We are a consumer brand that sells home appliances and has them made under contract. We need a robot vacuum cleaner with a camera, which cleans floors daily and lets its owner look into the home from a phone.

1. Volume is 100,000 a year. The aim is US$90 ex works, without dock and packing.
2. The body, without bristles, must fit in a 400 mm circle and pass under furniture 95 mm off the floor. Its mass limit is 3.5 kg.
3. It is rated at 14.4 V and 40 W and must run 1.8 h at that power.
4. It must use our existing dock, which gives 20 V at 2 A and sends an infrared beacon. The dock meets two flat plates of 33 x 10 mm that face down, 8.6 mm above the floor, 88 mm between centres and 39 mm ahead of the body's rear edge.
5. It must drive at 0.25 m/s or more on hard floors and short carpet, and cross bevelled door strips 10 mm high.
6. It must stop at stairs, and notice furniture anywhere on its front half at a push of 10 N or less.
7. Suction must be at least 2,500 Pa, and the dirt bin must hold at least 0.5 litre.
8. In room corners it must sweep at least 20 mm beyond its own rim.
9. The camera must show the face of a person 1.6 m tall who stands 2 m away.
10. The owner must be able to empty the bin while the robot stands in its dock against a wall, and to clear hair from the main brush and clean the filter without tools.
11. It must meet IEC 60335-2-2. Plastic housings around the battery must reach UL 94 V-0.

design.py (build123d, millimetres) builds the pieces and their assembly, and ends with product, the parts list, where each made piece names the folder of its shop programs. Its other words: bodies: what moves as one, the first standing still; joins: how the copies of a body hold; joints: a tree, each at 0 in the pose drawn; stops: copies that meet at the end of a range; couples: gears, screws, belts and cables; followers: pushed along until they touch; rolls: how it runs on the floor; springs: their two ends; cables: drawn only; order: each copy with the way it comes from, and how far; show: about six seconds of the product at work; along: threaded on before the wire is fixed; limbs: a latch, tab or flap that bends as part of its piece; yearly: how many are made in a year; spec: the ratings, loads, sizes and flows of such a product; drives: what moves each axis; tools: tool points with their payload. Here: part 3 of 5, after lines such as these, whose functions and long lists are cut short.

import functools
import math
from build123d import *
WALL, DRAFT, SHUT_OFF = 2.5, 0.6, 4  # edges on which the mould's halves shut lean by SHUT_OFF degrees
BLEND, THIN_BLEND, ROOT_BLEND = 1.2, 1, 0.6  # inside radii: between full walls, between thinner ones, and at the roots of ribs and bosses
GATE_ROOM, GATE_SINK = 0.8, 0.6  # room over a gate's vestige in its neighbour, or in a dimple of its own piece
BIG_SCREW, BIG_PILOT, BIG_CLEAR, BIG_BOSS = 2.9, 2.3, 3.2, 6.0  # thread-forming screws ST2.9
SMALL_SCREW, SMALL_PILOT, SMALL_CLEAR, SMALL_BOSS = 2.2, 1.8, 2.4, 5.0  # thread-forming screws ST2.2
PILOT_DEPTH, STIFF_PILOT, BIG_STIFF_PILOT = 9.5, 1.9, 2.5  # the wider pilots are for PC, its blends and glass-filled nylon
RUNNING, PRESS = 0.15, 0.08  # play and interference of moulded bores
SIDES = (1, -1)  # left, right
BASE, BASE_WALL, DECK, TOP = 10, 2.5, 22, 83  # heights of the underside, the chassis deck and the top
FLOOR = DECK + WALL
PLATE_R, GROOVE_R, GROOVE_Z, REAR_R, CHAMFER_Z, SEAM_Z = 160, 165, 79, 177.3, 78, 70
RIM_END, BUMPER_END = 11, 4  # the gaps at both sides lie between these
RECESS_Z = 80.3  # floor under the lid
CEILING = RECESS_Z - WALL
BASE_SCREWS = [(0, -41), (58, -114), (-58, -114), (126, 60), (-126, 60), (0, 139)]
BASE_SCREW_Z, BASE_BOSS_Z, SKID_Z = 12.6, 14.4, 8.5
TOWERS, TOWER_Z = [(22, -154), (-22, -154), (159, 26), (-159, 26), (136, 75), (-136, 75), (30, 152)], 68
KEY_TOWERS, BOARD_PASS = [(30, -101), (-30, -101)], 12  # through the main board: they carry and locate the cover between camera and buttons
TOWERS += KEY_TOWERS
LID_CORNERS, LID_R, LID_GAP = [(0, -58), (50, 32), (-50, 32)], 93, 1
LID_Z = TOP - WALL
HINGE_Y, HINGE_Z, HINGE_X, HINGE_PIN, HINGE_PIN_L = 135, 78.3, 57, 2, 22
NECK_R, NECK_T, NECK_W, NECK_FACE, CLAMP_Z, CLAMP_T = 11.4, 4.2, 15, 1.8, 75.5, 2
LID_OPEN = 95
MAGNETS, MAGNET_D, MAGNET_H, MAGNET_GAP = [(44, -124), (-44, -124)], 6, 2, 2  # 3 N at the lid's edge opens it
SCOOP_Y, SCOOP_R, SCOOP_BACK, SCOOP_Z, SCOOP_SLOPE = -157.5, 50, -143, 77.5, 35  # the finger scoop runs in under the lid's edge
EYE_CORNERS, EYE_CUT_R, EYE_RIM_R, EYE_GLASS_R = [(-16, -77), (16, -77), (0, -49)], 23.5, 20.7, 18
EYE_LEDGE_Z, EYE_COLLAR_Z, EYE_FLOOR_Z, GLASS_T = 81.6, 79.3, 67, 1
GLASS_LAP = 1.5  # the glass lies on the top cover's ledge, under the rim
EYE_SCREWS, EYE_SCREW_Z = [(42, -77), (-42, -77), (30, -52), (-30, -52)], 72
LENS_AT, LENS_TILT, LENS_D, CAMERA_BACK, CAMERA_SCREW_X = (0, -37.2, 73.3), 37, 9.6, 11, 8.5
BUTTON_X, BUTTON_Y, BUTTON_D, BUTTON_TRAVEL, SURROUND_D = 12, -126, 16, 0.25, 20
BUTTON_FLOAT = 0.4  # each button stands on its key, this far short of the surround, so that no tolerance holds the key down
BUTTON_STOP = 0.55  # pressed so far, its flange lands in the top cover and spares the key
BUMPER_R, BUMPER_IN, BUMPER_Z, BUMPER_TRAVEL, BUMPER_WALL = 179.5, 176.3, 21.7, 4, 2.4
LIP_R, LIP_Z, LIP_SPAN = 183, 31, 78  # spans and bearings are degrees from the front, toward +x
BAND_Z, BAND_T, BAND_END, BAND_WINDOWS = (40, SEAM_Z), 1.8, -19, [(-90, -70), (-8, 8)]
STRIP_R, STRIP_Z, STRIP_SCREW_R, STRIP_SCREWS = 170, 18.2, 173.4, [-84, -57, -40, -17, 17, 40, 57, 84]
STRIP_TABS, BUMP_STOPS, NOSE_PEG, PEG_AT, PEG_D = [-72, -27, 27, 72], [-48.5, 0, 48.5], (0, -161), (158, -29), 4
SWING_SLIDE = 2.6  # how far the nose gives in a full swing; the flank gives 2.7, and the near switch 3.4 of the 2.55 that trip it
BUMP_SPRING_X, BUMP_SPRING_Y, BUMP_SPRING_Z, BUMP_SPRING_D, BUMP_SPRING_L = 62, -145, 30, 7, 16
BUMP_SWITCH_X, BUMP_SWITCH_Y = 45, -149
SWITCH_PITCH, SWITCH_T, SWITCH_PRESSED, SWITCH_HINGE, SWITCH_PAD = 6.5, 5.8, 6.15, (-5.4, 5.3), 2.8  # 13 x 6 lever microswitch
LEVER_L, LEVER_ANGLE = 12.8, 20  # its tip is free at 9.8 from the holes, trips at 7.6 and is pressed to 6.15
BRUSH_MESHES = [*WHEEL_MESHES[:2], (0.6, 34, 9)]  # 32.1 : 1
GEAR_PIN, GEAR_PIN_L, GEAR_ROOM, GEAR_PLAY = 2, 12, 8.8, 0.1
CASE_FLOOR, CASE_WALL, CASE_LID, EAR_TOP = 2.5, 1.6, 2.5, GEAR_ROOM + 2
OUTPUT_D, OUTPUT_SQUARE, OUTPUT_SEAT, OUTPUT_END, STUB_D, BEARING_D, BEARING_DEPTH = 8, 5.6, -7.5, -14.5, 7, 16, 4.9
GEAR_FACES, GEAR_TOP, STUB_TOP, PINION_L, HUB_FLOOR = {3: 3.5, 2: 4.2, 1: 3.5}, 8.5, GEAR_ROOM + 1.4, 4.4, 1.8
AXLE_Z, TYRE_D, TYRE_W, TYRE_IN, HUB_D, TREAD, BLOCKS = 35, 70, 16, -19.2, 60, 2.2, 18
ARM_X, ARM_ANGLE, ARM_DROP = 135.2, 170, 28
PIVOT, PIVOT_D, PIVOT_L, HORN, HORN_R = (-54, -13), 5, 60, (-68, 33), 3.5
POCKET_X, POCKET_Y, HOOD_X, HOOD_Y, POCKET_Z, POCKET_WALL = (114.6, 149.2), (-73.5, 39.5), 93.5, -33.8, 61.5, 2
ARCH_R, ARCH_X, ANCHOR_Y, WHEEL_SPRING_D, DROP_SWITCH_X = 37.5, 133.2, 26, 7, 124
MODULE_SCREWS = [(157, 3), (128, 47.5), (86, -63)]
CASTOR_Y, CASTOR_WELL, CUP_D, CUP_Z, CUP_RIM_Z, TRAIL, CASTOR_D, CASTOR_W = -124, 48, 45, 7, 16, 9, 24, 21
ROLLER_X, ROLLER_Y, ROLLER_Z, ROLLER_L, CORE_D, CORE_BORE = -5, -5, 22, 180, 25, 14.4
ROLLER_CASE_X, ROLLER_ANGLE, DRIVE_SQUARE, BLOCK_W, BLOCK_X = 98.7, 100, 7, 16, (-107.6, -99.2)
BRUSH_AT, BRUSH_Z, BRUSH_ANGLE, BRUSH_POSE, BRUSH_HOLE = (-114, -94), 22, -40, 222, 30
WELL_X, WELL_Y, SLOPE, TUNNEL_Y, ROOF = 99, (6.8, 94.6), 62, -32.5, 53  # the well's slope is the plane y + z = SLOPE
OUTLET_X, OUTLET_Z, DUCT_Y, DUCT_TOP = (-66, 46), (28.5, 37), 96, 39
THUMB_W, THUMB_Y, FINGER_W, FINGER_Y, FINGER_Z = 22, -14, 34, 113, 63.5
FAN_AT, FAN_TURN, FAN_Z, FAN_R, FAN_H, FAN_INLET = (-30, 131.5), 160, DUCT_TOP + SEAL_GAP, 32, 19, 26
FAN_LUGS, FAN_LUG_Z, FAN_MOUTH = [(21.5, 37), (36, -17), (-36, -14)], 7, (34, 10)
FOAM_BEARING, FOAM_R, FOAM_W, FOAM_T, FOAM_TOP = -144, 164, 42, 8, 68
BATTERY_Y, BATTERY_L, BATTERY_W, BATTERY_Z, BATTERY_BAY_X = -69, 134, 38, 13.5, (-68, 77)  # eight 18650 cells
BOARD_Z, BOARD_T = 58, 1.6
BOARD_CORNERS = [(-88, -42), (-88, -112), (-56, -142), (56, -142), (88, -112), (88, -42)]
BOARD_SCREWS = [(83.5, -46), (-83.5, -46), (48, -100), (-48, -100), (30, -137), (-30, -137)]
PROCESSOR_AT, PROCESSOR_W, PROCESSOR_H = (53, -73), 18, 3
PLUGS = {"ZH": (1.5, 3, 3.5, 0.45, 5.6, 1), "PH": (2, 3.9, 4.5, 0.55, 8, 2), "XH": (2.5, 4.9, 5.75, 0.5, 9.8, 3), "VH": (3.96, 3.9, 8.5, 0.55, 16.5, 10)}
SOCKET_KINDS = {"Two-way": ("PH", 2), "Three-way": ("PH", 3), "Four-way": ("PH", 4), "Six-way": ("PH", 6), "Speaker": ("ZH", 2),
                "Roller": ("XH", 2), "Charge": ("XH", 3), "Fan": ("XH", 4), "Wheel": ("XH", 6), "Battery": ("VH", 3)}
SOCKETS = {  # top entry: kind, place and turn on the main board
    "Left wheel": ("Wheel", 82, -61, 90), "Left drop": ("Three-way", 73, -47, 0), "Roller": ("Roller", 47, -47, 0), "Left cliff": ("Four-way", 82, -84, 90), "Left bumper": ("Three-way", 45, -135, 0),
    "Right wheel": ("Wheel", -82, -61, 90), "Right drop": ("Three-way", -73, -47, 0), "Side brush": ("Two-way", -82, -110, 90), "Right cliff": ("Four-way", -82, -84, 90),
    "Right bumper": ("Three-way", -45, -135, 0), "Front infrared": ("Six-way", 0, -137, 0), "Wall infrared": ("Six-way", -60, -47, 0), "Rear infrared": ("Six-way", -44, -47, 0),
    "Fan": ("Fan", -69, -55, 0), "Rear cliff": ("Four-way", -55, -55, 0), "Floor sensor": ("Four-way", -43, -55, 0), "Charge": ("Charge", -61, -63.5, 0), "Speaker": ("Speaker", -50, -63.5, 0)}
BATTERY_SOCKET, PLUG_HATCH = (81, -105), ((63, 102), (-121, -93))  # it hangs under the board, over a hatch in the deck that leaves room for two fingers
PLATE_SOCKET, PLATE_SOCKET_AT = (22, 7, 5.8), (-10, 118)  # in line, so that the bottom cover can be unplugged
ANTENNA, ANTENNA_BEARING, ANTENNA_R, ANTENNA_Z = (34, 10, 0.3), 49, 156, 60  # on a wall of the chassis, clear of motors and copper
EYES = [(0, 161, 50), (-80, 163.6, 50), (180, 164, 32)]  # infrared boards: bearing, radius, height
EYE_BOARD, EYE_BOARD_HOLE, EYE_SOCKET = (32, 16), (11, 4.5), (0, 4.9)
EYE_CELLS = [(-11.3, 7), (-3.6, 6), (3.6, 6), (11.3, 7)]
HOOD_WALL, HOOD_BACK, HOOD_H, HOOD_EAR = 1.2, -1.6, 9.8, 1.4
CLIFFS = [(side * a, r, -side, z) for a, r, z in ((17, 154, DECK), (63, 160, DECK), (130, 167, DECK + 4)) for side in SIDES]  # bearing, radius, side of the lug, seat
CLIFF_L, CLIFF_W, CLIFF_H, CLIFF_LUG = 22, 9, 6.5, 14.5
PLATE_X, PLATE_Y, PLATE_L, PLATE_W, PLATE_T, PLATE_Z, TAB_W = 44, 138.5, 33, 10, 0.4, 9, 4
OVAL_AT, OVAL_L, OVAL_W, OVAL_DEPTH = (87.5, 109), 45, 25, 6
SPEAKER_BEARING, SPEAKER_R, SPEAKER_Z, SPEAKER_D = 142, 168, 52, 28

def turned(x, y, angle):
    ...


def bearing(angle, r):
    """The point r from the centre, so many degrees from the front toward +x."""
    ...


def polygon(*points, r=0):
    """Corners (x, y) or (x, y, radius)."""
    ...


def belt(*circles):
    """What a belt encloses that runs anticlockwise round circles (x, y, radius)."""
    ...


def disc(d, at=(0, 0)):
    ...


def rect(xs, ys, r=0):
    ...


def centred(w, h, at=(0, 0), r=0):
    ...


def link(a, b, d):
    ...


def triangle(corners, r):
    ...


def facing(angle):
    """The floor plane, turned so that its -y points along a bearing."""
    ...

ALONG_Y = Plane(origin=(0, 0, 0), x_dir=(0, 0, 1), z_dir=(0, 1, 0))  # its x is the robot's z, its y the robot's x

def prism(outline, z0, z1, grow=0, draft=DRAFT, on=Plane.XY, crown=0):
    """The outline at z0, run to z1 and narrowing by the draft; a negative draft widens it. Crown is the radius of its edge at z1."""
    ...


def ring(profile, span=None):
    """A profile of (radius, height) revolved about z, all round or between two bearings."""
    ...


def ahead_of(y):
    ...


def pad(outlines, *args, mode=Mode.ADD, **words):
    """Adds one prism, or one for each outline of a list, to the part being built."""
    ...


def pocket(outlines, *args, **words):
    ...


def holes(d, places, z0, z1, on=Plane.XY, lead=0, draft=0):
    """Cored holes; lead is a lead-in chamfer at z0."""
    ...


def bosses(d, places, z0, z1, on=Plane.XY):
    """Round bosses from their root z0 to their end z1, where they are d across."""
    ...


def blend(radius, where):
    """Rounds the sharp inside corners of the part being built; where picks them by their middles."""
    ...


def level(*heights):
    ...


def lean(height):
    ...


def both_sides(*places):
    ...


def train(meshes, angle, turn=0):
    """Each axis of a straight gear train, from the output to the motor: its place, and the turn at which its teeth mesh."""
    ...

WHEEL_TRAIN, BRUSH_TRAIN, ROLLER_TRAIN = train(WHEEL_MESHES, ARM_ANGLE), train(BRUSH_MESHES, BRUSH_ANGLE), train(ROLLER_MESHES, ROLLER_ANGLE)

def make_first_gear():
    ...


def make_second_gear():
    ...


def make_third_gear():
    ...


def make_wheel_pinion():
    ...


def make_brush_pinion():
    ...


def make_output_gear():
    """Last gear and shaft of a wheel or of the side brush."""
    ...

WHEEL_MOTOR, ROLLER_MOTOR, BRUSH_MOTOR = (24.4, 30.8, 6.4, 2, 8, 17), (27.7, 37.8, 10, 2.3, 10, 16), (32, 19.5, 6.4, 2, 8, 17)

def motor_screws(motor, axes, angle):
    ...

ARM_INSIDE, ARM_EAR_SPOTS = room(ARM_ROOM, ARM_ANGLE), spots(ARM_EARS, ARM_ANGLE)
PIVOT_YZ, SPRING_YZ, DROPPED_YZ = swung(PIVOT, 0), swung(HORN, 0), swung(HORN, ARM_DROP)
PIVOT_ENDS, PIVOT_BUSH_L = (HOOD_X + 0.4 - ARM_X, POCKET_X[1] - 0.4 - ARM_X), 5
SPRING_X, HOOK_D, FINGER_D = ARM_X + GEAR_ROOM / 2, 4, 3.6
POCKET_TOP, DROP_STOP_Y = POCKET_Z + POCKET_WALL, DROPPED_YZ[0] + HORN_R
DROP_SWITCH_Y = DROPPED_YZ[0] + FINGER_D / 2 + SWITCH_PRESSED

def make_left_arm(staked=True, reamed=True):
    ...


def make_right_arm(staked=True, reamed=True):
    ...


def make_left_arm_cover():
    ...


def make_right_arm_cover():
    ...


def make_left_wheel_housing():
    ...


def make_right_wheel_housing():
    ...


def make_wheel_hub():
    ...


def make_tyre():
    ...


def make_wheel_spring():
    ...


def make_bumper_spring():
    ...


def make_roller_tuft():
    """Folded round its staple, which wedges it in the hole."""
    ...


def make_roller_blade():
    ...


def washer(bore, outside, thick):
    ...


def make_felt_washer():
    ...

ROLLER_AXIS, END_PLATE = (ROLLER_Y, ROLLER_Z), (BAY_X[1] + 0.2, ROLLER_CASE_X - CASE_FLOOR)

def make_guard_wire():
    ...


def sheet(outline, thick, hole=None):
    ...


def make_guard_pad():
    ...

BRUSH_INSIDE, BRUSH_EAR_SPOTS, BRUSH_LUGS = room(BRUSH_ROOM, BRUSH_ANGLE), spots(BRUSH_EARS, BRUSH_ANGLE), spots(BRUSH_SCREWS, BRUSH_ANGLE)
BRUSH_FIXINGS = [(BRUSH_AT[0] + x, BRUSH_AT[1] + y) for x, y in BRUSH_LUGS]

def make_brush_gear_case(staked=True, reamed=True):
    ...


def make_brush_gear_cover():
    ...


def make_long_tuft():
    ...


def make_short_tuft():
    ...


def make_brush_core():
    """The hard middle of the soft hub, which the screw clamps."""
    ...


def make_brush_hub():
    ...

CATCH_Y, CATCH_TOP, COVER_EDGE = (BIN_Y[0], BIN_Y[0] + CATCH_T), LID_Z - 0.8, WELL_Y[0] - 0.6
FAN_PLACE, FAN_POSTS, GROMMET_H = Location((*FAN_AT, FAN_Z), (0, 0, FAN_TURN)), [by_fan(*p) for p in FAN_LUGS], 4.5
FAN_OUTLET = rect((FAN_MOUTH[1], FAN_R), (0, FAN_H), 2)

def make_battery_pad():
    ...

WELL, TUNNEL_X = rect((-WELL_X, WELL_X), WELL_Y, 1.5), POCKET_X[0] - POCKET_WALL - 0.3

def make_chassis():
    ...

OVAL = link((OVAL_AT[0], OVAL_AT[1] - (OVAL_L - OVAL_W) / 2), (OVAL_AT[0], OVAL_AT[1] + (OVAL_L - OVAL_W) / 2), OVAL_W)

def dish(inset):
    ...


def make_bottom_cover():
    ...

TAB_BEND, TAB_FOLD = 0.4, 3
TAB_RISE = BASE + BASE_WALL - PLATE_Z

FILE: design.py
def make_charging_plate(folded=True):
    """Its face lies at z = -PLATE_T. The tabs pass through the cover and are folded over inside."""
    x, t, r = PLATE_L / 2, PLATE_T, TAB_BEND
    if folded:
        leg = [(x, TAB_RISE + t, r + t), (x - t - TAB_FOLD, TAB_RISE + t), (x - t - TAB_FOLD, TAB_RISE), (x - t, TAB_RISE, r)]
    else:
        leg = [(x - d, TAB_RISE + TAB_FOLD - 2 * r + math.pi / 2 * (r + t / 2)) for d in (0, t)]
    half = [(x, -t, r + t), *leg, (x - t, 0, r)]
    with BuildPart() as plate:
        pad(polygon(*half, *[(-p[0], *p[1:]) for p in half[::-1]]), -TAB_W / 2, TAB_W / 2, draft=0, on=Plane.XZ)
        pad(centred(PLATE_L - 2.4, PLATE_W, r=1), -t, 0, draft=0)
    return plate.part


def make_sensor_well():
    top = BASE + OVAL_DEPTH
    with BuildPart() as well:
        add(prism(OVAL, BASE + 4.6, BASE - 1, -0.1, 1) & dish(0))
        add(prism(OVAL, BASE, DECK, 2, 0) & dish(BASE_WALL) - dish(BASE_WALL + 1.4))  # flange, glued inside the cover
        pad(OVAL, BASE + 4.6, top + 1.5, grow=-0.1, draft=5)
        pocket(OVAL, BASE, top, grow=-1.5, draft=3)
        holes(7, [OVAL_AT], top, top + 1.5)
    return well.part


# ---- Top cover, lid, camera window and buttons
LID, EYE = triangle(LID_CORNERS, LID_R), triangle(EYE_CORNERS, EYE_GLASS_R)
BUTTONS = both_sides((BUTTON_X, BUTTON_Y))
SURROUND, HINGE = link(*BUTTONS, SURROUND_D), (HINGE_Y, HINGE_Z)
MAGNET_Z, NECKS = LID_Z - 2 * MAGNET_H - MAGNET_GAP, [side * HINGE_X for side in SIDES]
FORK_W, FORK_L, CLAMP_SCREWS = 5.2, 13.2, [(0, side * 4) for side in SIDES]
FORK_X = NECK_W / 2 + 0.3 + FORK_W / 2
FORKS = [(x + side * FORK_X, side) for x in NECKS for side in SIDES]
CLAMP_FIXINGS = [(x, HINGE_Y + dy) for x, _ in FORKS for _, dy in CLAMP_SCREWS]


FINGER_CUP, BEHIND_WELL = rect((-FINGER_W / 2, FINGER_W / 2), (WELL_Y[1] - 9, FINGER_Y), 5), rect((-50, 50), (DUCT_Y - 0.6, 150))
RIM_STEP_R = GROOVE_R + 1.9  # the inner edge of the rim's end walls, under the groove
BUTTON_FLANGE = (RECESS_Z - BUTTON_FLOAT - 1.2, RECESS_Z - BUTTON_FLOAT)
RIM_FRONT_Y = EYE_CORNERS[0][1] - EYE_RIM_R
BUTTON_TAB = centred(2.4, 3, (0, -BUTTON_D / 2 - 0.5))  # keeps the symbol upright


def scoop(grow=0):
    cone = prism(disc(2 * SCOOP_R, (0, SCOOP_Y + SCOOP_R)), TOP, SCOOP_Z - grow, 1.2 * grow, SCOOP_SLOPE)
    return cone & prism(rect((-60, 60), (-200, SCOOP_BACK + grow)), TOP, SCOOP_Z - grow, draft=1)


def make_top_cover():
    under, low = TOP - 2, GROOVE_Z - 2
    rim = [(GROOVE_R - 1, GROOVE_Z), (GROOVE_R, GROOVE_Z, ROOT_BLEND), (GROOVE_R + 0.1, TOP, 0.6), (170, TOP, 1), (REAR_R - 0.1, CHAMFER_Z, 1), (REAR_R, SEAM_Z)]
    with BuildPart() as cover:
        add(ring([*rim, (REAR_R - 2, SEAM_Z), (REAR_R - 2.1, low, THIN_BLEND), (169.4, under, THIN_BLEND), (GROOVE_R + 2.1, under, THIN_BLEND), (GROOVE_R + 2, low), (GROOVE_R - 1, low)], (90, 270)))
        add(ring([*rim, (RIM_STEP_R + lean(low - SEAM_Z), SEAM_Z), (RIM_STEP_R, low), (GROOVE_R - 1, low)], (90, 270)) & prism(rect((-200, 200), (-5, RIM_END + 2)), TOP + 1, SEAM_Z - 1, draft=1))  # the rim's end walls
        pad(rect((-200, 200), (RIM_END, 200)), SEAM_Z, TOP, mode=Mode.INTERSECT)
        add(ring([(0, TOP), (PLATE_R, TOP, 1.2), (PLATE_R + 0.1, GROOVE_Z, ROOT_BLEND), (GROOVE_R - 0.5, GROOVE_Z), (GROOVE_R - 0.5, low), (PLATE_R - 1.9, low), (PLATE_R - 2, under, THIN_BLEND), (0, under)]))
        pad(LID, CEILING, under, grow=LID_GAP + 2, draft=0)
        blend(ROOT_BLEND, lambda at: math.hypot(at.X, at.Y) < PLATE_R)
        add(scoop(2) & prism(disc(2 * PLATE_R - 1), SEAM_Z, under, draft=0))
        pocket(LID, TOP, RECESS_Z, grow=LID_GAP, draft=0, crown=ROOT_BLEND)
        add(prism(LID, TOP, TOP - 0.5, LID_GAP + 0.5, 45) & prism(rect((-80, 80), (100, 140)), RECESS_Z, TOP, draft=0), mode=Mode.SUBTRACT)  # the lid's edge swings past here
        # camera island
        pad(EYE, RECESS_Z, TOP + 0.5, grow=EYE_CUT_R - EYE_GLASS_R - 0.7, draft=3)
        blend(ROOT_BLEND, level(RECESS_Z))
        pocket(EYE, EYE_LEDGE_Z, TOP + 1, grow=EYE_RIM_R - EYE_GLASS_R + 0.1, draft=0)
        pocket(EYE, CEILING, EYE_LEDGE_Z, grow=0.25, draft=1)
        pocket(rect((-2.5, 2.5), (RIM_FRONT_Y, RIM_FRONT_Y + 1.4)), EYE_LEDGE_Z, EYE_LEDGE_Z - GATE_SINK)  # under the rim's gate mark
        bosses(SMALL_BOSS, EYE_SCREWS, CEILING, EYE_SCREW_Z)
        holes(STIFF_PILOT, EYE_SCREWS, EYE_SCREW_Z, CEILING + 0.6, lead=0.3)
        # each button's flange is shut in between a ledge and the surround
        ledge = BUTTON_FLANGE[0] - BUTTON_STOP
        pad(SURROUND, ledge - 1.8, CEILING, grow=1.6, draft=0)
        holes(BUTTON_D + 1.8, BUTTONS, ledge, RECESS_Z)
        holes(BUTTON_D - 2.6, BUTTONS, ledge - 1.8, ledge)
        with Locations(*BUTTONS):
            pocket(BUTTON_TAB, ledge, RECESS_Z, grow=0.2, draft=0)
        # the bin's opening, with room for a thumb before it and a cup for the fingers behind it
        add(prism(FINGER_CUP, RECESS_Z, FINGER_Z - 2, 2, 1) & prism(BEHIND_WELL, RECESS_Z, FINGER_Z - 2, draft=SHUT_OFF))
        pocket(FINGER_CUP, RECESS_Z, FINGER_Z, draft=1)
        pocket(WELL, CEILING, RECESS_Z, grow=WELL_Y[0] - COVER_EDGE, draft=0)
        pocket(rect((-THUMB_W / 2, THUMB_W / 2), (THUMB_Y, WELL_Y[1]), 6), CEILING, RECESS_Z, draft=0)
        pocket(centred(16, 2 * WALL + 3, (0, THUMB_Y), 1), CEILING, CEILING + GATE_ROOM, draft=30)  # clears the chassis's gate mark
        bosses(MAGNET_D + 7.4, MAGNETS, CEILING, MAGNET_Z - 1.6)
        pocket([disc(MAGNET_D + 4, p) for p in MAGNETS], RECESS_Z, MAGNET_Z, draft=1, crown=ROOT_BLEND)
        for p in TOWERS:  # under the lid's recess, the plate or the groove
            root = CEILING if p in KEY_TOWERS else under if math.hypot(*p) < PLATE_R - 4 else low
            bosses(BIG_BOSS, [p], root, TOWER_Z)
            holes(BIG_STIFF_PILOT + 0.05, [p], TOWER_Z, min(root + 0.3, RECESS_Z - 0.5), lead=0.3, draft=DRAFT)
        blend(ROOT_BLEND, lambda at: level(CEILING, FINGER_Z)(at) and (abs(at.X) < FINGER_W and at.Y > DUCT_Y or any(math.dist((at.X, at.Y), p) < MAGNET_D + 2 for p in MAGNETS + KEY_TOWERS)))
        add(scoop(), mode=Mode.SUBTRACT)
        # each gooseneck passes a slot under the lid; its pin lies in two forks
        pocket([rect((x - NECK_W / 2 - 0.4, x + NECK_W / 2 + 0.4), (HINGE_Y - 29, HINGE_Y - 5)) for x in NECKS], CEILING, under, draft=0)
        stop = HINGE_Z + 8 * math.tan(math.radians(LID_OPEN - 90)) + NECK_FACE / math.cos(math.radians(LID_OPEN - 90))
        pad([rect((x - NECK_W / 2 - 1, x + NECK_W / 2 + 1), (HINGE_Y - 8, HINGE_Y - 6)) for x in NECKS], under, stop, draft=0)
        for x, _ in FORKS:  # a rib ties each fork to the recess and the groove
            front = LID_CORNERS[1][1] + math.sqrt((LID_R + LID_GAP + 1) ** 2 - max(abs(x) - LID_CORNERS[1][0], 0) ** 2)
            pad(rect((x - 0.8, x + 0.8), (front, math.sqrt((PLATE_R - 1) ** 2 - x * x))), under, CEILING)
            pad(centred(FORK_W, FORK_L, (x, HINGE_Y), 2.4), under, CLAMP_Z)
            pocket(centred(FORK_W + 0.4, HINGE_PIN + 0.2, (x, HINGE_Y)), CLAMP_Z, HINGE_Z + HINGE_PIN / 2 + 0.05)
        holes(STIFF_PILOT, CLAMP_FIXINGS, CLAMP_Z, under, lead=0.3)
    return cover.part


def make_lid():
    with BuildPart() as lid:
        pad(LID, LID_Z, TOP, draft=0)
        fillet(lid.faces().sort_by(Axis.Z)[-1].edges(), 1.2)
        pocket(EYE, LID_Z, TOP, grow=EYE_CUT_R - EYE_GLASS_R, draft=0)
        pocket(SURROUND, LID_Z, TOP, grow=0.6, draft=0)
        y, z, r, t, face = HINGE_Y, HINGE_Z, NECK_R, NECK_T, HINGE_Y - NECK_FACE
        bow = polygon((y - r - t, LID_Z), (y - r - t, z - r - t, r + t - 0.1), (face + t, z - r - t, 1.5), (face + t, z - r), (y - r, z - r, r - 0.1), (y - r, LID_Z))
        stem = polygon((face + t, z - r - 1), (face + t, z), (face, z), (face, z - r + 1), (face - 2, z - r - 1))
        for x in NECKS:
            pad([bow, stem, disc(5, HINGE)], x - NECK_W / 2, x + NECK_W / 2, draft=0, on=Plane.YZ)
        holes(HINGE_PIN + RUNNING, [HINGE], -80, 80, on=Plane.YZ)
        pad([disc(MAGNET_D + 2.6, p) for p in MAGNETS], LID_Z, LID_Z - MAGNET_H, draft=0)
        holes(MAGNET_D + 0.1, MAGNETS, LID_Z - MAGNET_H, LID_Z)
    return lid.part


def make_hinge_clamp():
    """Its tongue closes a fork under the hinge pin, and its lug stops the pin's end."""
    with BuildPart() as clamp:
        pad(centred(FORK_W, FORK_L, r=2.4), -CLAMP_T, 0, draft=0)
        pad(centred(FORK_W, HINGE_PIN - 0.1), 0, HINGE_Z - HINGE_PIN / 2 - 0.05 - CLAMP_Z, draft=0)
        pad(rect((HINGE_PIN_L / 2 - FORK_X + 0.2, FORK_W / 2), (0.05 - HINGE_PIN / 2, HINGE_PIN / 2 - 0.05)), 0, HINGE_Z + 0.6 - CLAMP_Z, draft=0)
        holes(SMALL_CLEAR, CLAMP_SCREWS, -CLAMP_T, 0)
    return clamp.part


def make_camera_rim():
    with BuildPart() as rim:
        pad(EYE, EYE_LEDGE_Z, TOP + 0.7, grow=EYE_RIM_R - EYE_GLASS_R, draft=0)
        chamfer(rim.faces().sort_by(Axis.Z)[-1].edges(), 0.4)
        pocket(EYE, EYE_LEDGE_Z, TOP + 1, grow=0.1, draft=0)
        pocket(EYE, EYE_LEDGE_Z, EYE_LEDGE_Z + GLASS_T + 0.1, grow=GLASS_LAP + 0.25, draft=0)
    return rim.part


def make_camera_window():
    with BuildPart() as glass:
        pad(EYE, EYE_LEDGE_Z, EYE_LEDGE_Z + GLASS_T, grow=GLASS_LAP, draft=0)
    return glass.part


LENS = Plane(origin=LENS_AT, x_dir=(1, 0, 0), z_dir=(0, -math.cos(math.radians(LENS_TILT)), math.sin(math.radians(LENS_TILT))))  # its z is the line of sight
CAMERA_SCREWS, EYE_WALL = both_sides((CAMERA_SCREW_X, -2.5)), 1.6


def tub(inset, bottom):
    """The recess: its rear wall slopes forward to the floor."""
    run = (EYE_COLLAR_Z - bottom) * math.tan(math.radians(LENS_TILT))
    (ax, ay), (bx, by), (cx, cy) = EYE_CORNERS
    floor = belt((ax, ay, EYE_GLASS_R - 1.5), (bx, by, EYE_GLASS_R - 1.5), (cx, cy - run + 1.5, EYE_GLASS_R - 1.5))
    return Solid.make_loft([Plane.XY.offset(z).from_local_coords(o(-inset)) for o, z in ((EYE, EYE_COLLAR_Z), (floor, bottom))], ruled=True)


def make_camera_recess(drilled=True):
    with BuildPart() as recess:
        add(tub(0, EYE_FLOOR_Z - EYE_WALL))
        pad(EYE, EYE_COLLAR_Z, EYE_LEDGE_Z - 0.1, draft=1)
        ears = [link(p, (p[0] * 0.58, p[1]), 7) for p in EYE_SCREWS]
        pad(ears, EYE_SCREW_Z - 2, EYE_SCREW_Z, draft=0)
        add([prism(ear, EYE_COLLAR_Z, EYE_SCREW_Z, 0.1) & prism(EYE, EYE_COLLAR_Z, EYE_SCREW_Z, draft=-SHUT_OFF) for ear in ears])
        bosses(4.4, CAMERA_SCREWS, 3, -CAMERA_BACK + 1, on=LENS)
        add(tub(EYE_WALL, EYE_FLOOR_Z), mode=Mode.SUBTRACT)
        blend(ROOT_BLEND, level(EYE_FLOOR_Z))
        pocket(EYE, EYE_COLLAR_Z, EYE_LEDGE_Z, grow=-EYE_WALL, draft=-1)
        holes(LENS_D + 0.3, [(0, 0)], 2, -6, on=LENS)
        if drilled:
            holes(STIFF_PILOT, CAMERA_SCREWS, -CAMERA_BACK + 1, -3, on=LENS)
        holes(SMALL_CLEAR, EYE_SCREWS, EYE_SCREW_Z - 2, EYE_SCREW_Z)
    return recess.part


def make_button_surround():
    with BuildPart() as surround:
        pad(SURROUND, RECESS_Z, TOP - 0.3, draft=0)
        holes(BUTTON_D + 0.4, BUTTONS, RECESS_Z, TOP, lead=0.2)
    return surround.part


BOARD_TOP = BOARD_Z + BOARD_T
KEY_TOP = BOARD_TOP + 5  # 6 x 6 x 5 tactile switch

def make_button():
    r, (low, high) = BUTTON_D / 2, BUTTON_FLANGE
    with BuildPart() as button:
        add(ring([(0, TOP - 0.1), (r - 0.05, TOP - 0.1, 0.5), (r, high), (r + 0.7, high), (r + 0.7, low), (r - 1.4, low), (r - 1.5, TOP - 1.7), (1.25, TOP - 1.7), (1.05, KEY_TOP), (0, KEY_TOP)]))
        pad(BUTTON_TAB, low, high, draft=0)
        pocket(rect((r + 0.2, r + 1), (-r, r)), low, high, draft=0)  # a flat for the gate
    return button.part


# ---- Bumper
STRIP_FIXINGS = [bearing(a, STRIP_SCREW_R) for a in STRIP_SCREWS]
BUMP_SEAT_Y, BUMP_FINGER_Y = BUMP_SPRING_Y - BUMP_SPRING_L, BUMP_SWITCH_Y - SWITCH_PRESSED - BUMPER_TRAVEL
BUMP_FINGER_X = [side * (BUMP_SWITCH_X + 6.2) for side in SIDES]  # at the tips of the levers, which both point outboard
RIM_IN, BAND_IN = BUMPER_R - BUMPER_WALL, BUMPER_R - BAND_T - BUMPER_WALL  # the wall steps in behind the dark strip, and stays even
FOOT_W, BUMP_BOSS_TOP, BUMP_FINGER_Z = 6, 28.2, FLOOR + SWITCH_PAD + SWITCH_T / 2


def band_window(span):
    return ring([(BAND_IN - 0.5, BAND_Z[0] + 4), (BUMPER_R, BAND_Z[0] + 4), (BUMPER_R, BAND_Z[1] - 4), (BAND_IN - 0.5, BAND_Z[1] - 4)], span) & ahead_of(BAND_END - 3)


def band_gate_room():
    # a notch in the front window's sill clears the dark strip's gate mark
    return prism(polygon(*both_sides((3, 0.7 - BUMPER_R)), *both_sides((3.3, 1 - BAND_IN))[::-1]), BAND_Z[0] - GATE_SINK, BAND_Z[0] + 4, draft=0)


def make_bumper():
    back, low, high = BUMPER_R - BAND_T, BAND_Z[0] - 3, BAND_Z[1] + 3
    with BuildPart() as bumper:
        add(ring([(GROOVE_R, TOP, 0.6), (172, TOP, 1), (BUMPER_R - 0.15, CHAMFER_Z, 1), (BUMPER_R, SEAM_Z), (BUMPER_R, LIP_Z), (BUMPER_R + 0.1, BUMPER_Z),
                  (BUMPER_IN + 0.1, BUMPER_Z), (BUMPER_IN, LIP_Z - 2), (RIM_IN, LIP_Z + 1), (RIM_IN, CHAMFER_Z - 1.2, BLEND), (171.2, TOP - 2.4), (GROOVE_R, TOP - 2)], (-95, 95)) & ahead_of(BUMPER_END))
        add(ring([(RIM_IN, low - 1), (RIM_IN + 0.2, low - 1), (RIM_IN + 0.2, high + 1), (RIM_IN, high + 1), (RIM_IN, high, BLEND), (BAND_IN, high - 2), (BAND_IN, low + 2), (RIM_IN, low, BLEND)], (-90, 90)) & ahead_of(BAND_END + BUMPER_WALL))
        pocket(polygon(*both_sides((RIM_IN - 0.15, -6)), *both_sides((RIM_IN + 0.15, BUMPER_END + 1))[::-1]), BUMPER_Z, CHAMFER_Z - 1.2, draft=0)  # the ends open out for the mould's slide
        add(ring([(BUMPER_R - 1, LIP_Z + 1), (BUMPER_R, LIP_Z + 1), (BUMPER_R, LIP_Z, BLEND), (LIP_R - 0.1, LIP_Z - 4.5, 1), (LIP_R, BUMPER_Z), (BUMPER_R - 1, BUMPER_Z)], (-LIP_SPAN, LIP_SPAN)))
        add(ring([(178.5, BUMPER_Z), (LIP_R - 1.8, BUMPER_Z), (LIP_R - 1.9, LIP_Z - 5.4, BLEND), (179.2, LIP_Z - 3), (178.6, LIP_Z - 3)], (0.6 - LIP_SPAN, LIP_SPAN - 0.6)), mode=Mode.SUBTRACT)
        add(ring([(back, BAND_Z[0]), (BUMPER_R + 1, BAND_Z[0]), (BUMPER_R + 1, BAND_Z[1]), (back, BAND_Z[1])], (-90, 90)) & ahead_of(BAND_END), mode=Mode.SUBTRACT)
        add([*map(band_window, BAND_WINDOWS), band_gate_room()], mode=Mode.SUBTRACT)
        pad([link(p, bearing(a, BUMPER_IN - 0.6), 4.6) for p, a in zip(STRIP_FIXINGS, STRIP_SCREWS)], BUMP_BOSS_TOP, BUMPER_Z)
        holes(SMALL_PILOT, STRIP_FIXINGS, BUMPER_Z, BUMP_BOSS_TOP - 1, lead=0.3, draft=DRAFT)
        for angle in STRIP_TABS:  # feet that ride on the deck
            pad(rect((-FOOT_W / 2, FOOT_W / 2), (-BUMPER_IN - 0.6, -163), 1), FLOOR + 0.1, FLOOR + 2.1, draft=0, on=facing(angle))
        for x in (BUMP_SPRING_X, -BUMP_SPRING_X):
            pad([centred(w, h, (BUMP_SPRING_Z, x)) for w, h in ((1.8, 7.4), (7.4, 1.8))], BUMP_SEAT_Y, -167, draft=-DRAFT, on=ALONG_Y)
            peg = [(x - 2.8, BUMP_SEAT_Y), (x + 2.8, BUMP_SEAT_Y), (x + 2.7, BUMP_SEAT_Y + 1.5), (x + 1.2, BUMP_SEAT_Y + 4), (x - 1.2, BUMP_SEAT_Y + 4), (x - 2.7, BUMP_SEAT_Y + 1.5)]
            vane = prism(polygon(*peg), BUMP_SPRING_Z - 0.7, BUMP_SPRING_Z + 0.7, draft=0)
            add([vane, vane.rotate(Axis((x, 0, BUMP_SPRING_Z), (0, 1, 0)), 90)])  # a pointed peg leads the spring on
        for x in BUMP_FINGER_X:
            pad(centred(3.6, 2.6, (BUMP_FINGER_Z, x)), BUMP_FINGER_Y, -math.sqrt((BUMPER_IN + 0.8) ** 2 - x * x), draft=-DRAFT, on=ALONG_Y)
    return bumper.part


def make_bumper_window():
    back = BUMPER_R - BAND_T + 0.05
    with BuildPart() as window:
        add(ring([(back, BAND_Z[0] + 0.1), (BUMPER_R, BAND_Z[0] + 0.2), (BUMPER_R, BAND_Z[1] - 0.2), (back, BAND_Z[1] - 0.1)], (-90, 90)) & ahead_of(BAND_END - 0.2))
    return window.part


def make_bumper_strip():
    with BuildPart() as strip:
        add(ring([(STRIP_R, BUMPER_Z), (STRIP_R + 0.1, STRIP_Z, 0.5), (BUMPER_R - 1.3, STRIP_Z, 1), (BUMPER_R - 1.2, BUMPER_Z)], (-95, 95)) & ahead_of(BUMPER_END - SWING_SLIDE))
        for angle in STRIP_TABS:  # tabs under the deck
            pad(rect((-4.5, 4.5), (-STRIP_R - 1, -162.5), 1), BUMPER_Z - 2.2, BUMPER_Z, draft=0, on=facing(angle))
        x, y = PEG_AT
        arms = [polygon((side * (x - 2.8), y - 5, 2), (side * (x - 2.8), y + 4, 2), (side * (x + 12), y + 6), (side * (x + 9.5), y - 9)) for side in SIDES]
        pad([*arms, polygon((-10, -STRIP_R - 1), (10, -STRIP_R - 1), (5, NOSE_PEG[1] + 4, 2), (-5, NOSE_PEG[1] + 4, 2))], BUMPER_Z - 2.6, BUMPER_Z, draft=0)
        pad([disc(PEG_D, p) for p in (NOSE_PEG, *both_sides(PEG_AT))], BUMPER_Z, FLOOR - 0.1, draft=0)
        holes(4.6, STRIP_FIXINGS, STRIP_Z, BUMPER_Z - 1.6)
        holes(SMALL_CLEAR, STRIP_FIXINGS, STRIP_Z, BUMPER_Z)
    return strip.part


# ---- Boards
def make_main_board():
    with BuildPart() as board:
        pad(polygon(*BOARD_CORNERS), 0, BOARD_T, draft=0)
        holes(BIG_CLEAR, BOARD_SCREWS, 0, BOARD_T)
        holes(BOARD_PASS, KEY_TOWERS, 0, BOARD_T)
        holes(1.7, [(BATTERY_SOCKET[0], BATTERY_SOCKET[1] + k * PLUGS["VH"][0]) for k in (-1, 0, 1)], 0, BOARD_T)  # for the battery socket's posts
    return board.part


EYE_BOARD_HALF = [(EYE_BOARD[0] / 2, -EYE_BOARD[1] / 2), (EYE_BOARD[0] / 2, EYE_BOARD_HOLE[1]), (EYE_BOARD_HOLE[0] + 0.5, EYE_BOARD[1] / 2)]  # its rear corners clear the wheel's housing
EYE_BOARD_CORNERS = EYE_BOARD_HALF + [(-x, y) for x, y in EYE_BOARD_HALF[::-1]]


def make_infrared_board():
    with BuildPart() as board:
        pad(polygon(*EYE_BOARD_CORNERS), 0, BOARD_T, draft=0)
        holes(SMALL_CLEAR, both_sides(EYE_BOARD_HOLE), 0, BOARD_T)
    return board.part


HOOD_CELLS = [rect((x - w / 2, x + w / 2), (-EYE_BOARD[1] / 2 - 1, HOOD_BACK)) for x, w in EYE_CELLS]


def behind_hood_front():
    return prism(rect((-EYE_BOARD[0], EYE_BOARD[0]), (-EYE_BOARD[1] / 2, EYE_BOARD[1])), 0, HOOD_H + 2 * HOOD_WALL, draft=SHUT_OFF)


def make_infrared_hood():
    """Four black cells, open to the front: the emitter can't shine into its neighbours, and each beacon receiver sees its own side."""
    w, front = EYE_BOARD[0] / 2, -EYE_BOARD[1] / 2
    with BuildPart() as hood:
        pad([link(p, (p[0], HOOD_BACK + 2), 5) for p in both_sides(EYE_BOARD_HOLE)], 0, HOOD_EAR, draft=0)
        add(prism(rect((-w, w), (front - 1, HOOD_BACK + HOOD_WALL)), 0, HOOD_H + HOOD_WALL) & behind_hood_front())
        pocket(HOOD_CELLS, 0, HOOD_H)
        blend(ROOT_BLEND, lambda at: at.Y < HOOD_BACK)
        holes(SMALL_CLEAR, both_sides(EYE_BOARD_HOLE), 0, HOOD_EAR)
    return hood.part


SPREADER = (30, 38, 1.5)


def make_heat_spreader():
    return sheet(centred(*SPREADER[:2], r=3), SPREADER[2])


# ---- Bought parts
def revolved(profile):
    with BuildPart() as part:
        add(ring(profile))
    return part.part


def pan_screw(d, length, head, high, point):
    with BuildPart() as screw:
        add(ring([(0, -length), (d / 2 - point * 0.45, -length), (d / 2, point - length), (d / 2, 0), (head / 2, 0), (head / 2, high * 0.55), (head * 0.33, high), (0, high)]))
        pocket([centred(head * 0.5, 0.6), centred(0.6, head * 0.5)], high, high * 0.45, draft=0)
    return screw.part


def make_big_screw(length=9.5):
    return pan_screw(BIG_SCREW, length, 5.5, 2.4, 2.3)


def make_small_screw(length=6.5):
    return pan_screw(SMALL_SCREW, length, 4.2, 1.8, 1.8)


def make_switch_screw():
    return pan_screw(1.7, 10, 3.2, 1.4, 1.4)


def make_motor_screw():
    return pan_screw(2.5, 5, 5, 2.1, 0.4)


def make_pin(d, length):
    c = d / 10
    return revolved([(0, 0), (d / 2 - c, 0), (d / 2, c), (d / 2, length - c), (d / 2 - c, length), (0, length)])


def make_bush(bore, outside, length):
    return revolved([(bore / 2, 0), (outside / 2 - 0.3, 0), (outside / 2, 0.3), (outside / 2, length - 0.3), (outside / 2 - 0.3, length), (bore / 2, length)])


def make_bearing_inner():
    return washer(8, 10.6, 5)


def make_bearing_outer():
    return make_bush(10.8, BEARING_D, 5)


def make_clip():
    with BuildPart() as clip:
        pad(disc(7), 0, 0.6, draft=0)
        pocket([disc(3.2), polygon((0, -1.35), (4, -1.9), (4, 1.9), (0, 1.35))], 0, 0.6, draft=0)
    return clip.part


def make_motor(motor):
    """The can's front lies on z = 0, the shaft points to +z, the screws and terminals lie along y."""
    can, length, boss, shaft, _, spacing = motor
    with BuildPart() as part:
        add(ring([(0, 1.7), (boss / 2, 1.7), (boss / 2, 0), (can / 2, 0, 0.9), (can / 2, 4 - length), (can / 2 - 0.5, 4 - length), (can / 2 - 0.5, -length), (0, -length)]))
        pad([centred(2.4, 0.4, (0, side * can / 3)) for side in SIDES], -length, -length - 2, draft=0)
        holes(shaft + 0.04, [(0, 0)], 2, -length)
        holes(can - 8.6 if spacing < can - 12 else spacing - 4, [(0, 0)], -5, 5 - length)
        holes(2.5, [(0, side * spacing / 2) for side in SIDES], 0, -4)
    return part.part


def make_rotor(motor, tail=0):
    can, length, _, shaft, out, spacing = motor
    r = (can - 9.2 if spacing < can - 12 else spacing - 4.6) / 2
    return revolved([(0, out), (shaft / 2 - 0.2, out), (shaft / 2, out - 0.2), (shaft / 2, -5.2), (r, -5.2), (r, 5.2 - length), (shaft / 2, 5.2 - length), (shaft / 2, -length - tail), (0, -length - tail)])


def make_encoder_board():
    z = -WHEEL_MOTOR[1] - 2
    with BuildPart() as board:
        pad(disc(22), z, z - 1.2, draft=0)
        pad([centred(1.6, 4, (7.6, 0)), centred(4, 1.6, (0, 7.6)), centred(10, 3, (0, -8))], z - 1.2, z - 4, draft=0)  # two Hall sensors and the socket
        holes(3, [(0, 0)], z, z - 2)
    return board.part


def make_encoder_magnet():
    z = -WHEEL_MOTOR[1] - 3.7
    return revolved([(1, z), (6, z), (6, z - 2.3), (1, z - 2.3)])


def make_fan_housing():
    with BuildPart() as fan:
        volute = belt((-1, 0, FAN_R - 3), (0, 2, FAN_R - 2.01))
        pad(volute, 0, FAN_H, draft=0)
        pad(FAN_OUTLET, 0, FAN_MOUTH[0], draft=0, on=Plane.YZ)
        pad([link(p, (0, 0), 10) for p in FAN_LUGS], FAN_LUG_Z + 1.5, FAN_LUG_Z + 3, draft=0)
        pad(disc(34), FAN_H, FAN_H + 5, draft=0)  # motor
        pad(polygon(*[turned(22, 0, a) for a in (0, 120, 240)], r=5), FAN_H + 5, FAN_H + 6.5, draft=0)
        pad(centred(10, 4.5, (0, 6)), FAN_H + 6.5, FAN_H + 9, draft=0)  # socket
        pocket(volute, 1.5, FAN_H - 1.5, grow=-1.5, draft=0)
        pocket(FAN_OUTLET, 0, FAN_MOUTH[0], grow=-1.5, draft=0, on=Plane.YZ)
        holes(FAN_INLET, [(0, 0)], 0, 2)
        holes(3.05, [(0, 0)], FAN_H - 2, FAN_H + 5)
        holes(6, FAN_LUGS, 0, FAN_H)
    return fan.part


def make_fan_impeller():
    with BuildPart() as impeller:
        add(ring([(0, 9), (4, 9), (9, 13), (25, 13), (25, 14.2), (4, 14.2), (4, FAN_H - 1.7), (1.5, FAN_H - 1.7), (1.5, FAN_H + 4.8), (0, FAN_H + 4.8)]))
        add(ring([(FAN_INLET / 2, 2), (FAN_INLET / 2 + 1, 2), (15.5, 6), (25, 6), (25, 7), (FAN_INLET / 2, 7)]))
        with PolarLocations(0, 9):
            pad(polygon((13, -0.5), (19, 5.6), (21.2, 12.6), (20.3, 13), (18.1, 6.2), (12.6, 0.4)), 7, 13, draft=0)
    return impeller.part


def make_fan_grommet():
    return revolved([(2, 0), (4, 0), (4, 1.5), (3, 1.5), (3, 3), (4, 3), (4, GROMMET_H), (2, GROMMET_H)])


SLEEVE_H = GROMMET_H + 0.5


def make_fan_sleeve():
    """The screw clamps this, not the rubber."""
    return revolved([(1.55, 0), (2, 0), (2, GROMMET_H), (4, GROMMET_H), (4, SLEEVE_H), (1.55, SLEEVE_H)])


def make_switch_case():
    with BuildPart() as case:
        pad(rect((-6.4, 6.4), (-1.5, 5), 0.4), 0, SWITCH_T, draft=0)
        pad([centred(0.5, 3.5, (x, -3.25)) for x in (-5.08, 0, 5.08)], 2.3, 3.5, draft=0)  # terminals
        holes(2, both_sides((SWITCH_PITCH / 2, 0)), 0, SWITCH_T)
        holes(1.3, [SWITCH_HINGE], 1.2, 4.6)
    return case.part


def make_switch_lever():
    with BuildPart() as lever:
        with Locations(Location((*SWITCH_HINGE, SWITCH_T / 2), (0, 0, LEVER_ANGLE))):
            Cylinder(0.6, 3.2)
            Box(LEVER_L, 0.3, 3.2, align=(Align.MIN, Align.CENTER, Align.CENTER))
    return lever.part


def make_key_body():
    with BuildPart() as body:
        pad(centred(6, 6), 0, 3.5, draft=0)
        pad([centred(9, 0.7, (0, side * 2.25)) for side in SIDES], 0, 0.3, draft=0)
        holes(3.7, [(0, 0)], 3.5, 2.7 - BUTTON_TRAVEL)
    return body.part


def make_key_plunger():
    return revolved([(0, 2.7), (1.75, 2.7), (1.75, 5), (0, 5)])


def make_socket(kind):
    """A JST socket with its plug; its pins lie on the x axis."""
    family, ways = SOCKET_KINDS[kind]
    pitch, ends, depth, off, high, _ = PLUGS[family]
    width = pitch * (ways - 1) + ends
    with BuildPart() as socket:
        pad(centred(width, depth, (0, -off)), 0, 0.75 * high, draft=0)
        pad(centred(width - 0.9, depth - 1.1, (0, -off)), 0.75 * high, high, draft=0)
        pocket(centred(width - ends - 0.5, 1, (0, depth / 2 - off)), 2, 0.75 * high, draft=0)  # key
    return socket.part


def make_plate_socket():
    return sheet(centred(*PLATE_SOCKET[:2]), PLATE_SOCKET[2])


def make_antenna_socket():
    with BuildPart() as socket:
        pad(centred(2.6, 2.6), 0, 0.4, draft=0)
        pad(disc(2), 0.4, 1.2, draft=0)
        pad(link((0, 0), (2, 0), 2.2), 1.2, 2.5, draft=0)  # plug
    return socket.part


def make_antenna():
    return sheet(centred(*ANTENNA[:2], r=1), ANTENNA[2])


def make_flat_socket():
    return sheet(centred(14, 4), 2)


def make_processor():
    return sheet(centred(PROCESSOR_W, PROCESSOR_W), PROCESSOR_H)


def make_battery():
    r = BATTERY_W / 4
    with BuildPart() as pack:
        pad([disc(2 * r + 0.6, (i * (r - 0.3), k * (r - 0.3))) for i in SIDES for k in SIDES] + [centred(BATTERY_W - 3, 2 * r), centred(2 * r, BATTERY_W)], -BATTERY_L / 2, BATTERY_L / 2, draft=0, on=Plane.YZ)
    return pack.part


def make_cliff_sensor():
    """Its back lies on z = 0 against the chassis; its lug points to +x."""
    with BuildPart() as sensor:
        pad(link((-(CLIFF_L - CLIFF_W) / 2, 0), ((CLIFF_L - CLIFF_W) / 2, 0), CLIFF_W), 0, -CLIFF_H, draft=0)
        pad(link((0, 0), (CLIFF_LUG, 0), 5.4), 0, -1.4, draft=0)
        pocket([centred(7.5, 5, (side * 4.6, 0), 2) for side in SIDES], -CLIFF_H, 1 - CLIFF_H, draft=0)  # emitter and receiver
        holes(SMALL_CLEAR, [(CLIFF_LUG, 0)], 0, -2)
    return sensor.part


def make_floor_sensor():
    with BuildPart() as sensor:
        pad(centred(16, 26, r=2), 0, 1.2, draft=0)
        pad(disc(6.6), 0, -2.5, draft=0)
        pad([centred(7, 7), centred(8, 3, (0, -10))], 1.2, 3, draft=0)
    return sensor.part


def make_camera_module():
    """The lens looks along +z from z = 0."""
    with BuildPart() as camera:
        add(ring([(0, 0.4), (2.2, 0.1, 4), (3, -0.5), (3.6, -0.5), (3.6, 0.2), (LENS_D / 2, 0.2), (LENS_D / 2, -7), (0, -7)]))
        pad(centred(11, 11), -7, -CAMERA_BACK + 1, draft=0)
        pad(centred(24, 14, (0, -1), 1), -CAMERA_BACK + 1, -CAMERA_BACK, draft=0)
        pad(centred(10, 3, (0, -5.5)), -CAMERA_BACK, -CAMERA_BACK - 1.5, draft=0)  # socket of the flat cable
        holes(SMALL_CLEAR, CAMERA_SCREWS, -CAMERA_BACK + 1, -CAMERA_BACK)
    return camera.part


SPEAKER_TAGS = both_sides((1.6, -9))


def make_speaker():
    r = SPEAKER_D / 2
    with BuildPart() as speaker:
        add(ring([(0, -0.8), (4.8, -2), (r - 2.8, -0.6), (r - 2, -0.6), (r - 2, 0), (r, 0), (r, -1.1), (r - 2.4, -1.1), (11, -3.1), (6.75, -3.1), (6.75, -5), (0, -5)]))
        pad([centred(2, 3, p) for p in SPEAKER_TAGS], -3.1, -3.7, draft=0)
    return speaker.part


# ---- Places
def down(at, z):
    """A screw driven downward, with its head on z."""
    return Location((*at, z))


def up(at, z):
    return Location((*at, z), (180, 0, 0))


def box_at(origin, hand=1, upright=False):
    """Places things in a gear case: at a spot, w above its floor, turned about their axis, and turned over if need be."""
    frame = (Plane(origin) if upright else Plane.YZ.shift_origin((0, *origin[1:])).offset(origin[0])).location
    return lambda at=(0, 0), w=0, turn=0, over=False: frame * Location((*at, hand * w), (0, 0, turn)) * Rot(180 * (over != (hand < 0)), 0, 0)


ARMS = [box_at((side * ARM_X, 0, AXLE_Z), side) for side in SIDES]
BRUSH_BOX, ROLLER_BOX = box_at((*BRUSH_AT, BRUSH_Z), upright=True), box_at((ROLLER_CASE_X, *ROLLER_AXIS))
CASE_TOP, PIN_W = GEAR_ROOM + CASE_LID, (GEAR_ROOM - GEAR_PIN_L) / 2
ROLLER_PLACE, CASTOR_PLACE = Location((ROLLER_X, ROLLER_Y, ROLLER_Z)), Location((0, CASTOR_Y, 0))
BRUSH_PLACE = BRUSH_BOX(turn=BRUSH_POSE)
BRUSH_PHASED = train(BRUSH_MESHES, BRUSH_ANGLE, BRUSH_POSE)
SWITCH_SPOTS = [(side * DROP_SWITCH_X, DROP_SWITCH_Y, POCKET_TOP + SWITCH_PAD) for side in SIDES] + [(side * BUMP_SWITCH_X, BUMP_SWITCH_Y, FLOOR + SWITCH_PAD) for side in SIDES]
SWITCH_HANDS = (1, 1, -1, 1)  # the bumper's left switch lies on its other side
SWITCH_PLACES = [Location(p, (0, 0, 180)) * (Location() if hand > 0 else Location((0, 0, SWITCH_T), (0, 180, 0))) for p, hand in zip(SWITCH_SPOTS, SWITCH_HANDS)]
EYE_PLACES = [Location((*bearing(a, r), z), (0, 0, a)) for a, r, z in EYES]
CLIFF_PLACES = [Location((*bearing(a, r), z), (0, 0, a + 180 * (way < 0))) for a, r, way, z in CLIFFS]
SPEAKER_PLACE = Location((*bearing(SPEAKER_BEARING, SPEAKER_R - 0.3), SPEAKER_Z), (0, 0, SPEAKER_BEARING)) * Rot(90, 0, 0)
FOAM_PLACE = Location((*bearing(FOAM_BEARING, FOAM_R), (FLOOR + FOAM_TOP) / 2), (0, 0, FOAM_BEARING)) * Rot(90, 0, 0)
ANTENNA_LEAN = (ANTENNA_Z - FLOOR) * math.tan(math.radians(DRAFT))
ANTENNA_PLACE = Location((*bearing(ANTENNA_BEARING, ANTENNA_R + ANTENNA_LEAN), ANTENNA_Z), (0, 0, ANTENNA_BEARING)) * Rot(DRAFT - 90, 0, 0)


def sockets(kind):
    return [Location((x, y, BOARD_TOP), (0, 0, turn)) for k, x, y, turn in SOCKETS.values() if k == kind]


def plug_height(kind):
    return PLUGS[SOCKET_KINDS[kind][0]][4]


def gear_at(box, axes, k, over=False):
    at, turn = axes[k]
    return box(at, GEAR_ROOM - GEAR_PLAY if over else GEAR_PLAY, turn, over)


def wheel_motors(part):
    return [arm(WHEEL_TRAIN[-1][0], -CASE_FLOOR, ARM_ANGLE + 180 * k) * part for k, arm in enumerate(ARMS)]


if __name__ == "__main__":
    big, long_screw, small, motor_screw = make_big_screw(), make_big_screw(13), make_small_screw(), make_motor_screw()
    first, second, third, output, wheel_pinion = make_first_gear(), make_second_gear(), make_third_gear(), make_output_gear(), make_wheel_pinion()
    gear_pin, pivot_pin, hinge_pin, magnet = make_pin(GEAR_PIN, GEAR_PIN_L), make_pin(PIVOT_D, PIVOT_L), make_pin(HINGE_PIN, HINGE_PIN_L), make_pin(MAGNET_D, MAGNET_H)
    hub, tyre, inner, outer, wheel_spring, bumper_spring = make_wheel_hub(), make_tyre(), make_bearing_inner(), make_bearing_outer(), make_wheel_spring(), make_bumper_spring()
    tuft, long_tuft, short_tuft, blade, felt = make_roller_tuft(), make_long_tuft(), make_short_tuft(), make_roller_blade(), make_felt_washer()
    wire, guard_pad, battery_pad, plate, button, grommet = make_guard_wire(), make_guard_pad(), make_battery_pad(), make_charging_plate(), make_button(), make_fan_grommet()
    switch, lever, key, plunger, cliff, eye = make_switch_case(), make_switch_lever(), make_key_body(), make_key_plunger(), make_cliff_sensor(), make_infrared_board()
    clamp, fan_sleeve, switch_screw, socket = make_hinge_clamp(), make_fan_sleeve(), make_switch_screw(), {kind: make_socket(kind) for kind in SOCKET_KINDS}
    hood, longer_small = make_infrared_hood(), make_small_screw(9.5)
    roller_motor, brush_motor = ROLLER_BOX(ROLLER_TRAIN[-1][0], -CASE_FLOOR, ROLLER_ANGLE), BRUSH_BOX(BRUSH_TRAIN[-1][0], CASE_TOP, BRUSH_ANGLE, True)
    assembly = Compound(children=[
        Location() * make_chassis(),  # Chassis-1
        Location() * make_bottom_cover(),  # Bottom cover-1
        Location() * make_top_cover(),  # Top cover-1
        *[up(p, BASE_SCREW_Z) * big for p in BASE_SCREWS],  # Bottom screw
        *[up(p, TOWER_Z - 2) * big for p in TOWERS],  # Top screw
        Location() * make_lid(),  # Lid-1
        *[Location((x - HINGE_PIN_L / 2, *HINGE), (0, 90, 0)) * hinge_pin for x in NECKS],  # Hinge pin
        *[Location((x, HINGE_Y, CLAMP_Z), (0, 0, 90 - 90 * side)) * clamp for x, side in FORKS],  # Hinge clamp
        *[up(p, CLAMP_Z - CLAMP_T) * small for p in CLAMP_FIXINGS],  # Clamp screw
        *[Location((*p, z)) * magnet for z in (LID_Z - MAGNET_H, MAGNET_Z) for p in MAGNETS],  # Magnet
        Location() * make_camera_rim(),  # Camera rim-1
        Location() * make_camera_recess(),  # Camera recess-1
        Location() * make_camera_window(),  # Camera window-1
        LENS.location * make_camera_module(),  # Camera-1
        *[LENS.location * up(p, -CAMERA_BACK) * small for p in CAMERA_SCREWS],  # Camera screw
        *[up(p, EYE_SCREW_Z - 2) * small for p in EYE_SCREWS],  # Recess screw
        Location() * make_button_surround(),  # Button surround-1
        *[Location(p) * button for p in BUTTONS],  # Button
        Location() * make_bumper(),  # Bumper-1
        Location() * make_bumper_window(),  # Bumper window-1
        Location() * make_bumper_strip(),  # Bumper strip-1
        *[up(p, BUMPER_Z - 1.6) * small for p in STRIP_FIXINGS],  # Strip screw
        *[Location((side * BUMP_SPRING_X, BUMP_SPRING_Y, BUMP_SPRING_Z), (90, 0, 0)) * bumper_spring for side in SIDES],  # Bumper spring
        *[place * switch for place in SWITCH_PLACES],  # Switch
        *[place * lever for place in SWITCH_PLACES],  # Switch lever
        *[down((x + math.copysign(SWITCH_PITCH / 2, x), y), z + SWITCH_T) * switch_screw for x, y, z in SWITCH_SPOTS],  # Switch screw
        Location() * make_left_wheel_housing(),  # Left wheel housing-1
        Location() * make_right_wheel_housing(),  # Right wheel housing-1
        *[up((side * x, y), DECK - WALL) * big for side in SIDES for x, y in MODULE_SCREWS],  # Module screw
        ARMS[0]() * make_left_arm(),  # Left arm-1
        ARMS[1](over=True) * make_right_arm(),  # Right arm-1
        ARMS[0]() * make_left_arm_cover(),  # Left arm cover-1
        ARMS[1](over=True) * make_right_arm_cover(),  # Right arm cover-1
        *[arm(p, EAR_TOP) * small for arm in ARMS for p in ARM_EAR_SPOTS],  # Arm screw
        *[arm(PIVOT, HOOD_X - POCKET_WALL - 0.1 - ARM_X) * pivot_pin for arm in ARMS],  # Pivot pin
        *[arm(PIVOT, PIVOT_ENDS[1] - PIVOT_BUSH_L) * make_bush(PIVOT_D + 0.05, 7, PIVOT_BUSH_L) for arm in ARMS],  # Pivot bush
        *[Location((side * SPRING_X, SPRING_YZ[0] + HOOK_D / 2, SPRING_YZ[1]), (-90, 0, 0)) * wheel_spring for side in SIDES],  # Wheel spring
        *wheel_motors(make_motor(WHEEL_MOTOR)),  # Wheel motor
        *wheel_motors(make_rotor(WHEEL_MOTOR, 6)),  # Wheel rotor
        *wheel_motors(make_encoder_board()),  # Encoder board
        *wheel_motors(make_encoder_magnet()),  # Encoder magnet
        *[arm(WHEEL_TRAIN[-1][0], 0.2, WHEEL_TRAIN[-1][1]) * wheel_pinion for arm in ARMS],  # Wheel pinion
        *[gear_at(arm, WHEEL_TRAIN, 3) * first for arm in ARMS],  # First gear
        *[gear_at(arm, WHEEL_TRAIN, 2, True) * second for arm in ARMS],  # Second gear
        gear_at(BRUSH_BOX, BRUSH_PHASED, 2, True) * second,  # Second gear-3
        gear_at(ROLLER_BOX, ROLLER_TRAIN, 2) * second,  # Second gear-4
        *[gear_at(arm, WHEEL_TRAIN, 1) * third for arm in ARMS],  # Third gear
        gear_at(BRUSH_BOX, BRUSH_PHASED, 1) * third,  # Third gear-3
        *[place * output for place in (ARMS[0](), ARMS[1](), BRUSH_PLACE)],  # Output gear
        *[box(p, PIN_W) * gear_pin for box, axes in (*[(arm, WHEEL_TRAIN) for arm in ARMS], (BRUSH_BOX, BRUSH_TRAIN), (ROLLER_BOX, ROLLER_TRAIN)) for p, _ in axes[1:-1]],  # Gear pin
        *[arm(p) * motor_screw for arm in ARMS for p in motor_screws(WHEEL_MOTOR, WHEEL_TRAIN, ARM_ANGLE)],  # Motor screw
        *[BRUSH_BOX(p, GEAR_ROOM, over=True) * motor_screw for p in motor_screws(BRUSH_MOTOR, BRUSH_TRAIN, BRUSH_ANGLE)],  # Motor screw
        *[ROLLER_BOX(p) * motor_screw for p in motor_screws(ROLLER_MOTOR, ROLLER_TRAIN, ROLLER_ANGLE)],  # Motor screw
        *[box(w=OUTPUT_SEAT) * inner for box in (*ARMS, BRUSH_BOX)],  # Bearing inner ring
        *[box(w=OUTPUT_SEAT) * outer for box in (*ARMS, BRUSH_BOX)],  # Bearing outer ring
        *[arm() * hub for arm in ARMS],  # Wheel hub
        *[arm() * tyre for arm in ARMS],  # Tyre
        *[box(w=OUTPUT_END - HUB_FLOOR, over=True) * big for box in (*ARMS, BRUSH_BOX)],  # Hub screw
        BRUSH_BOX() * make_brush_gear_case(),  # Brush gear case-1
        BRUSH_BOX() * make_brush_gear_cover(),  # Brush gear cover-1
        *[BRUSH_BOX(p, EAR_TOP) * small for p in BRUSH_EAR_SPOTS],  # Brush cover screw

        *[up(p, BRUSH_Z - CASE_FLOOR) * big for p in BRUSH_FIXINGS],  # Brush case screw
        brush_motor * make_motor(BRUSH_MOTOR),  # Brush motor-1
        brush_motor * make_rotor(BRUSH_MOTOR),  # Brush rotor-1
        BRUSH_BOX(BRUSH_PHASED[-1][0], GEAR_ROOM - 0.2, BRUSH_PHASED[-1][1], True) * make_brush_pinion(),  # Brush pinion-1
        BRUSH_PLACE * make_brush_core(),  # Brush core-1
        BRUSH_PLACE * make_brush_hub(),  # Brush hub-1
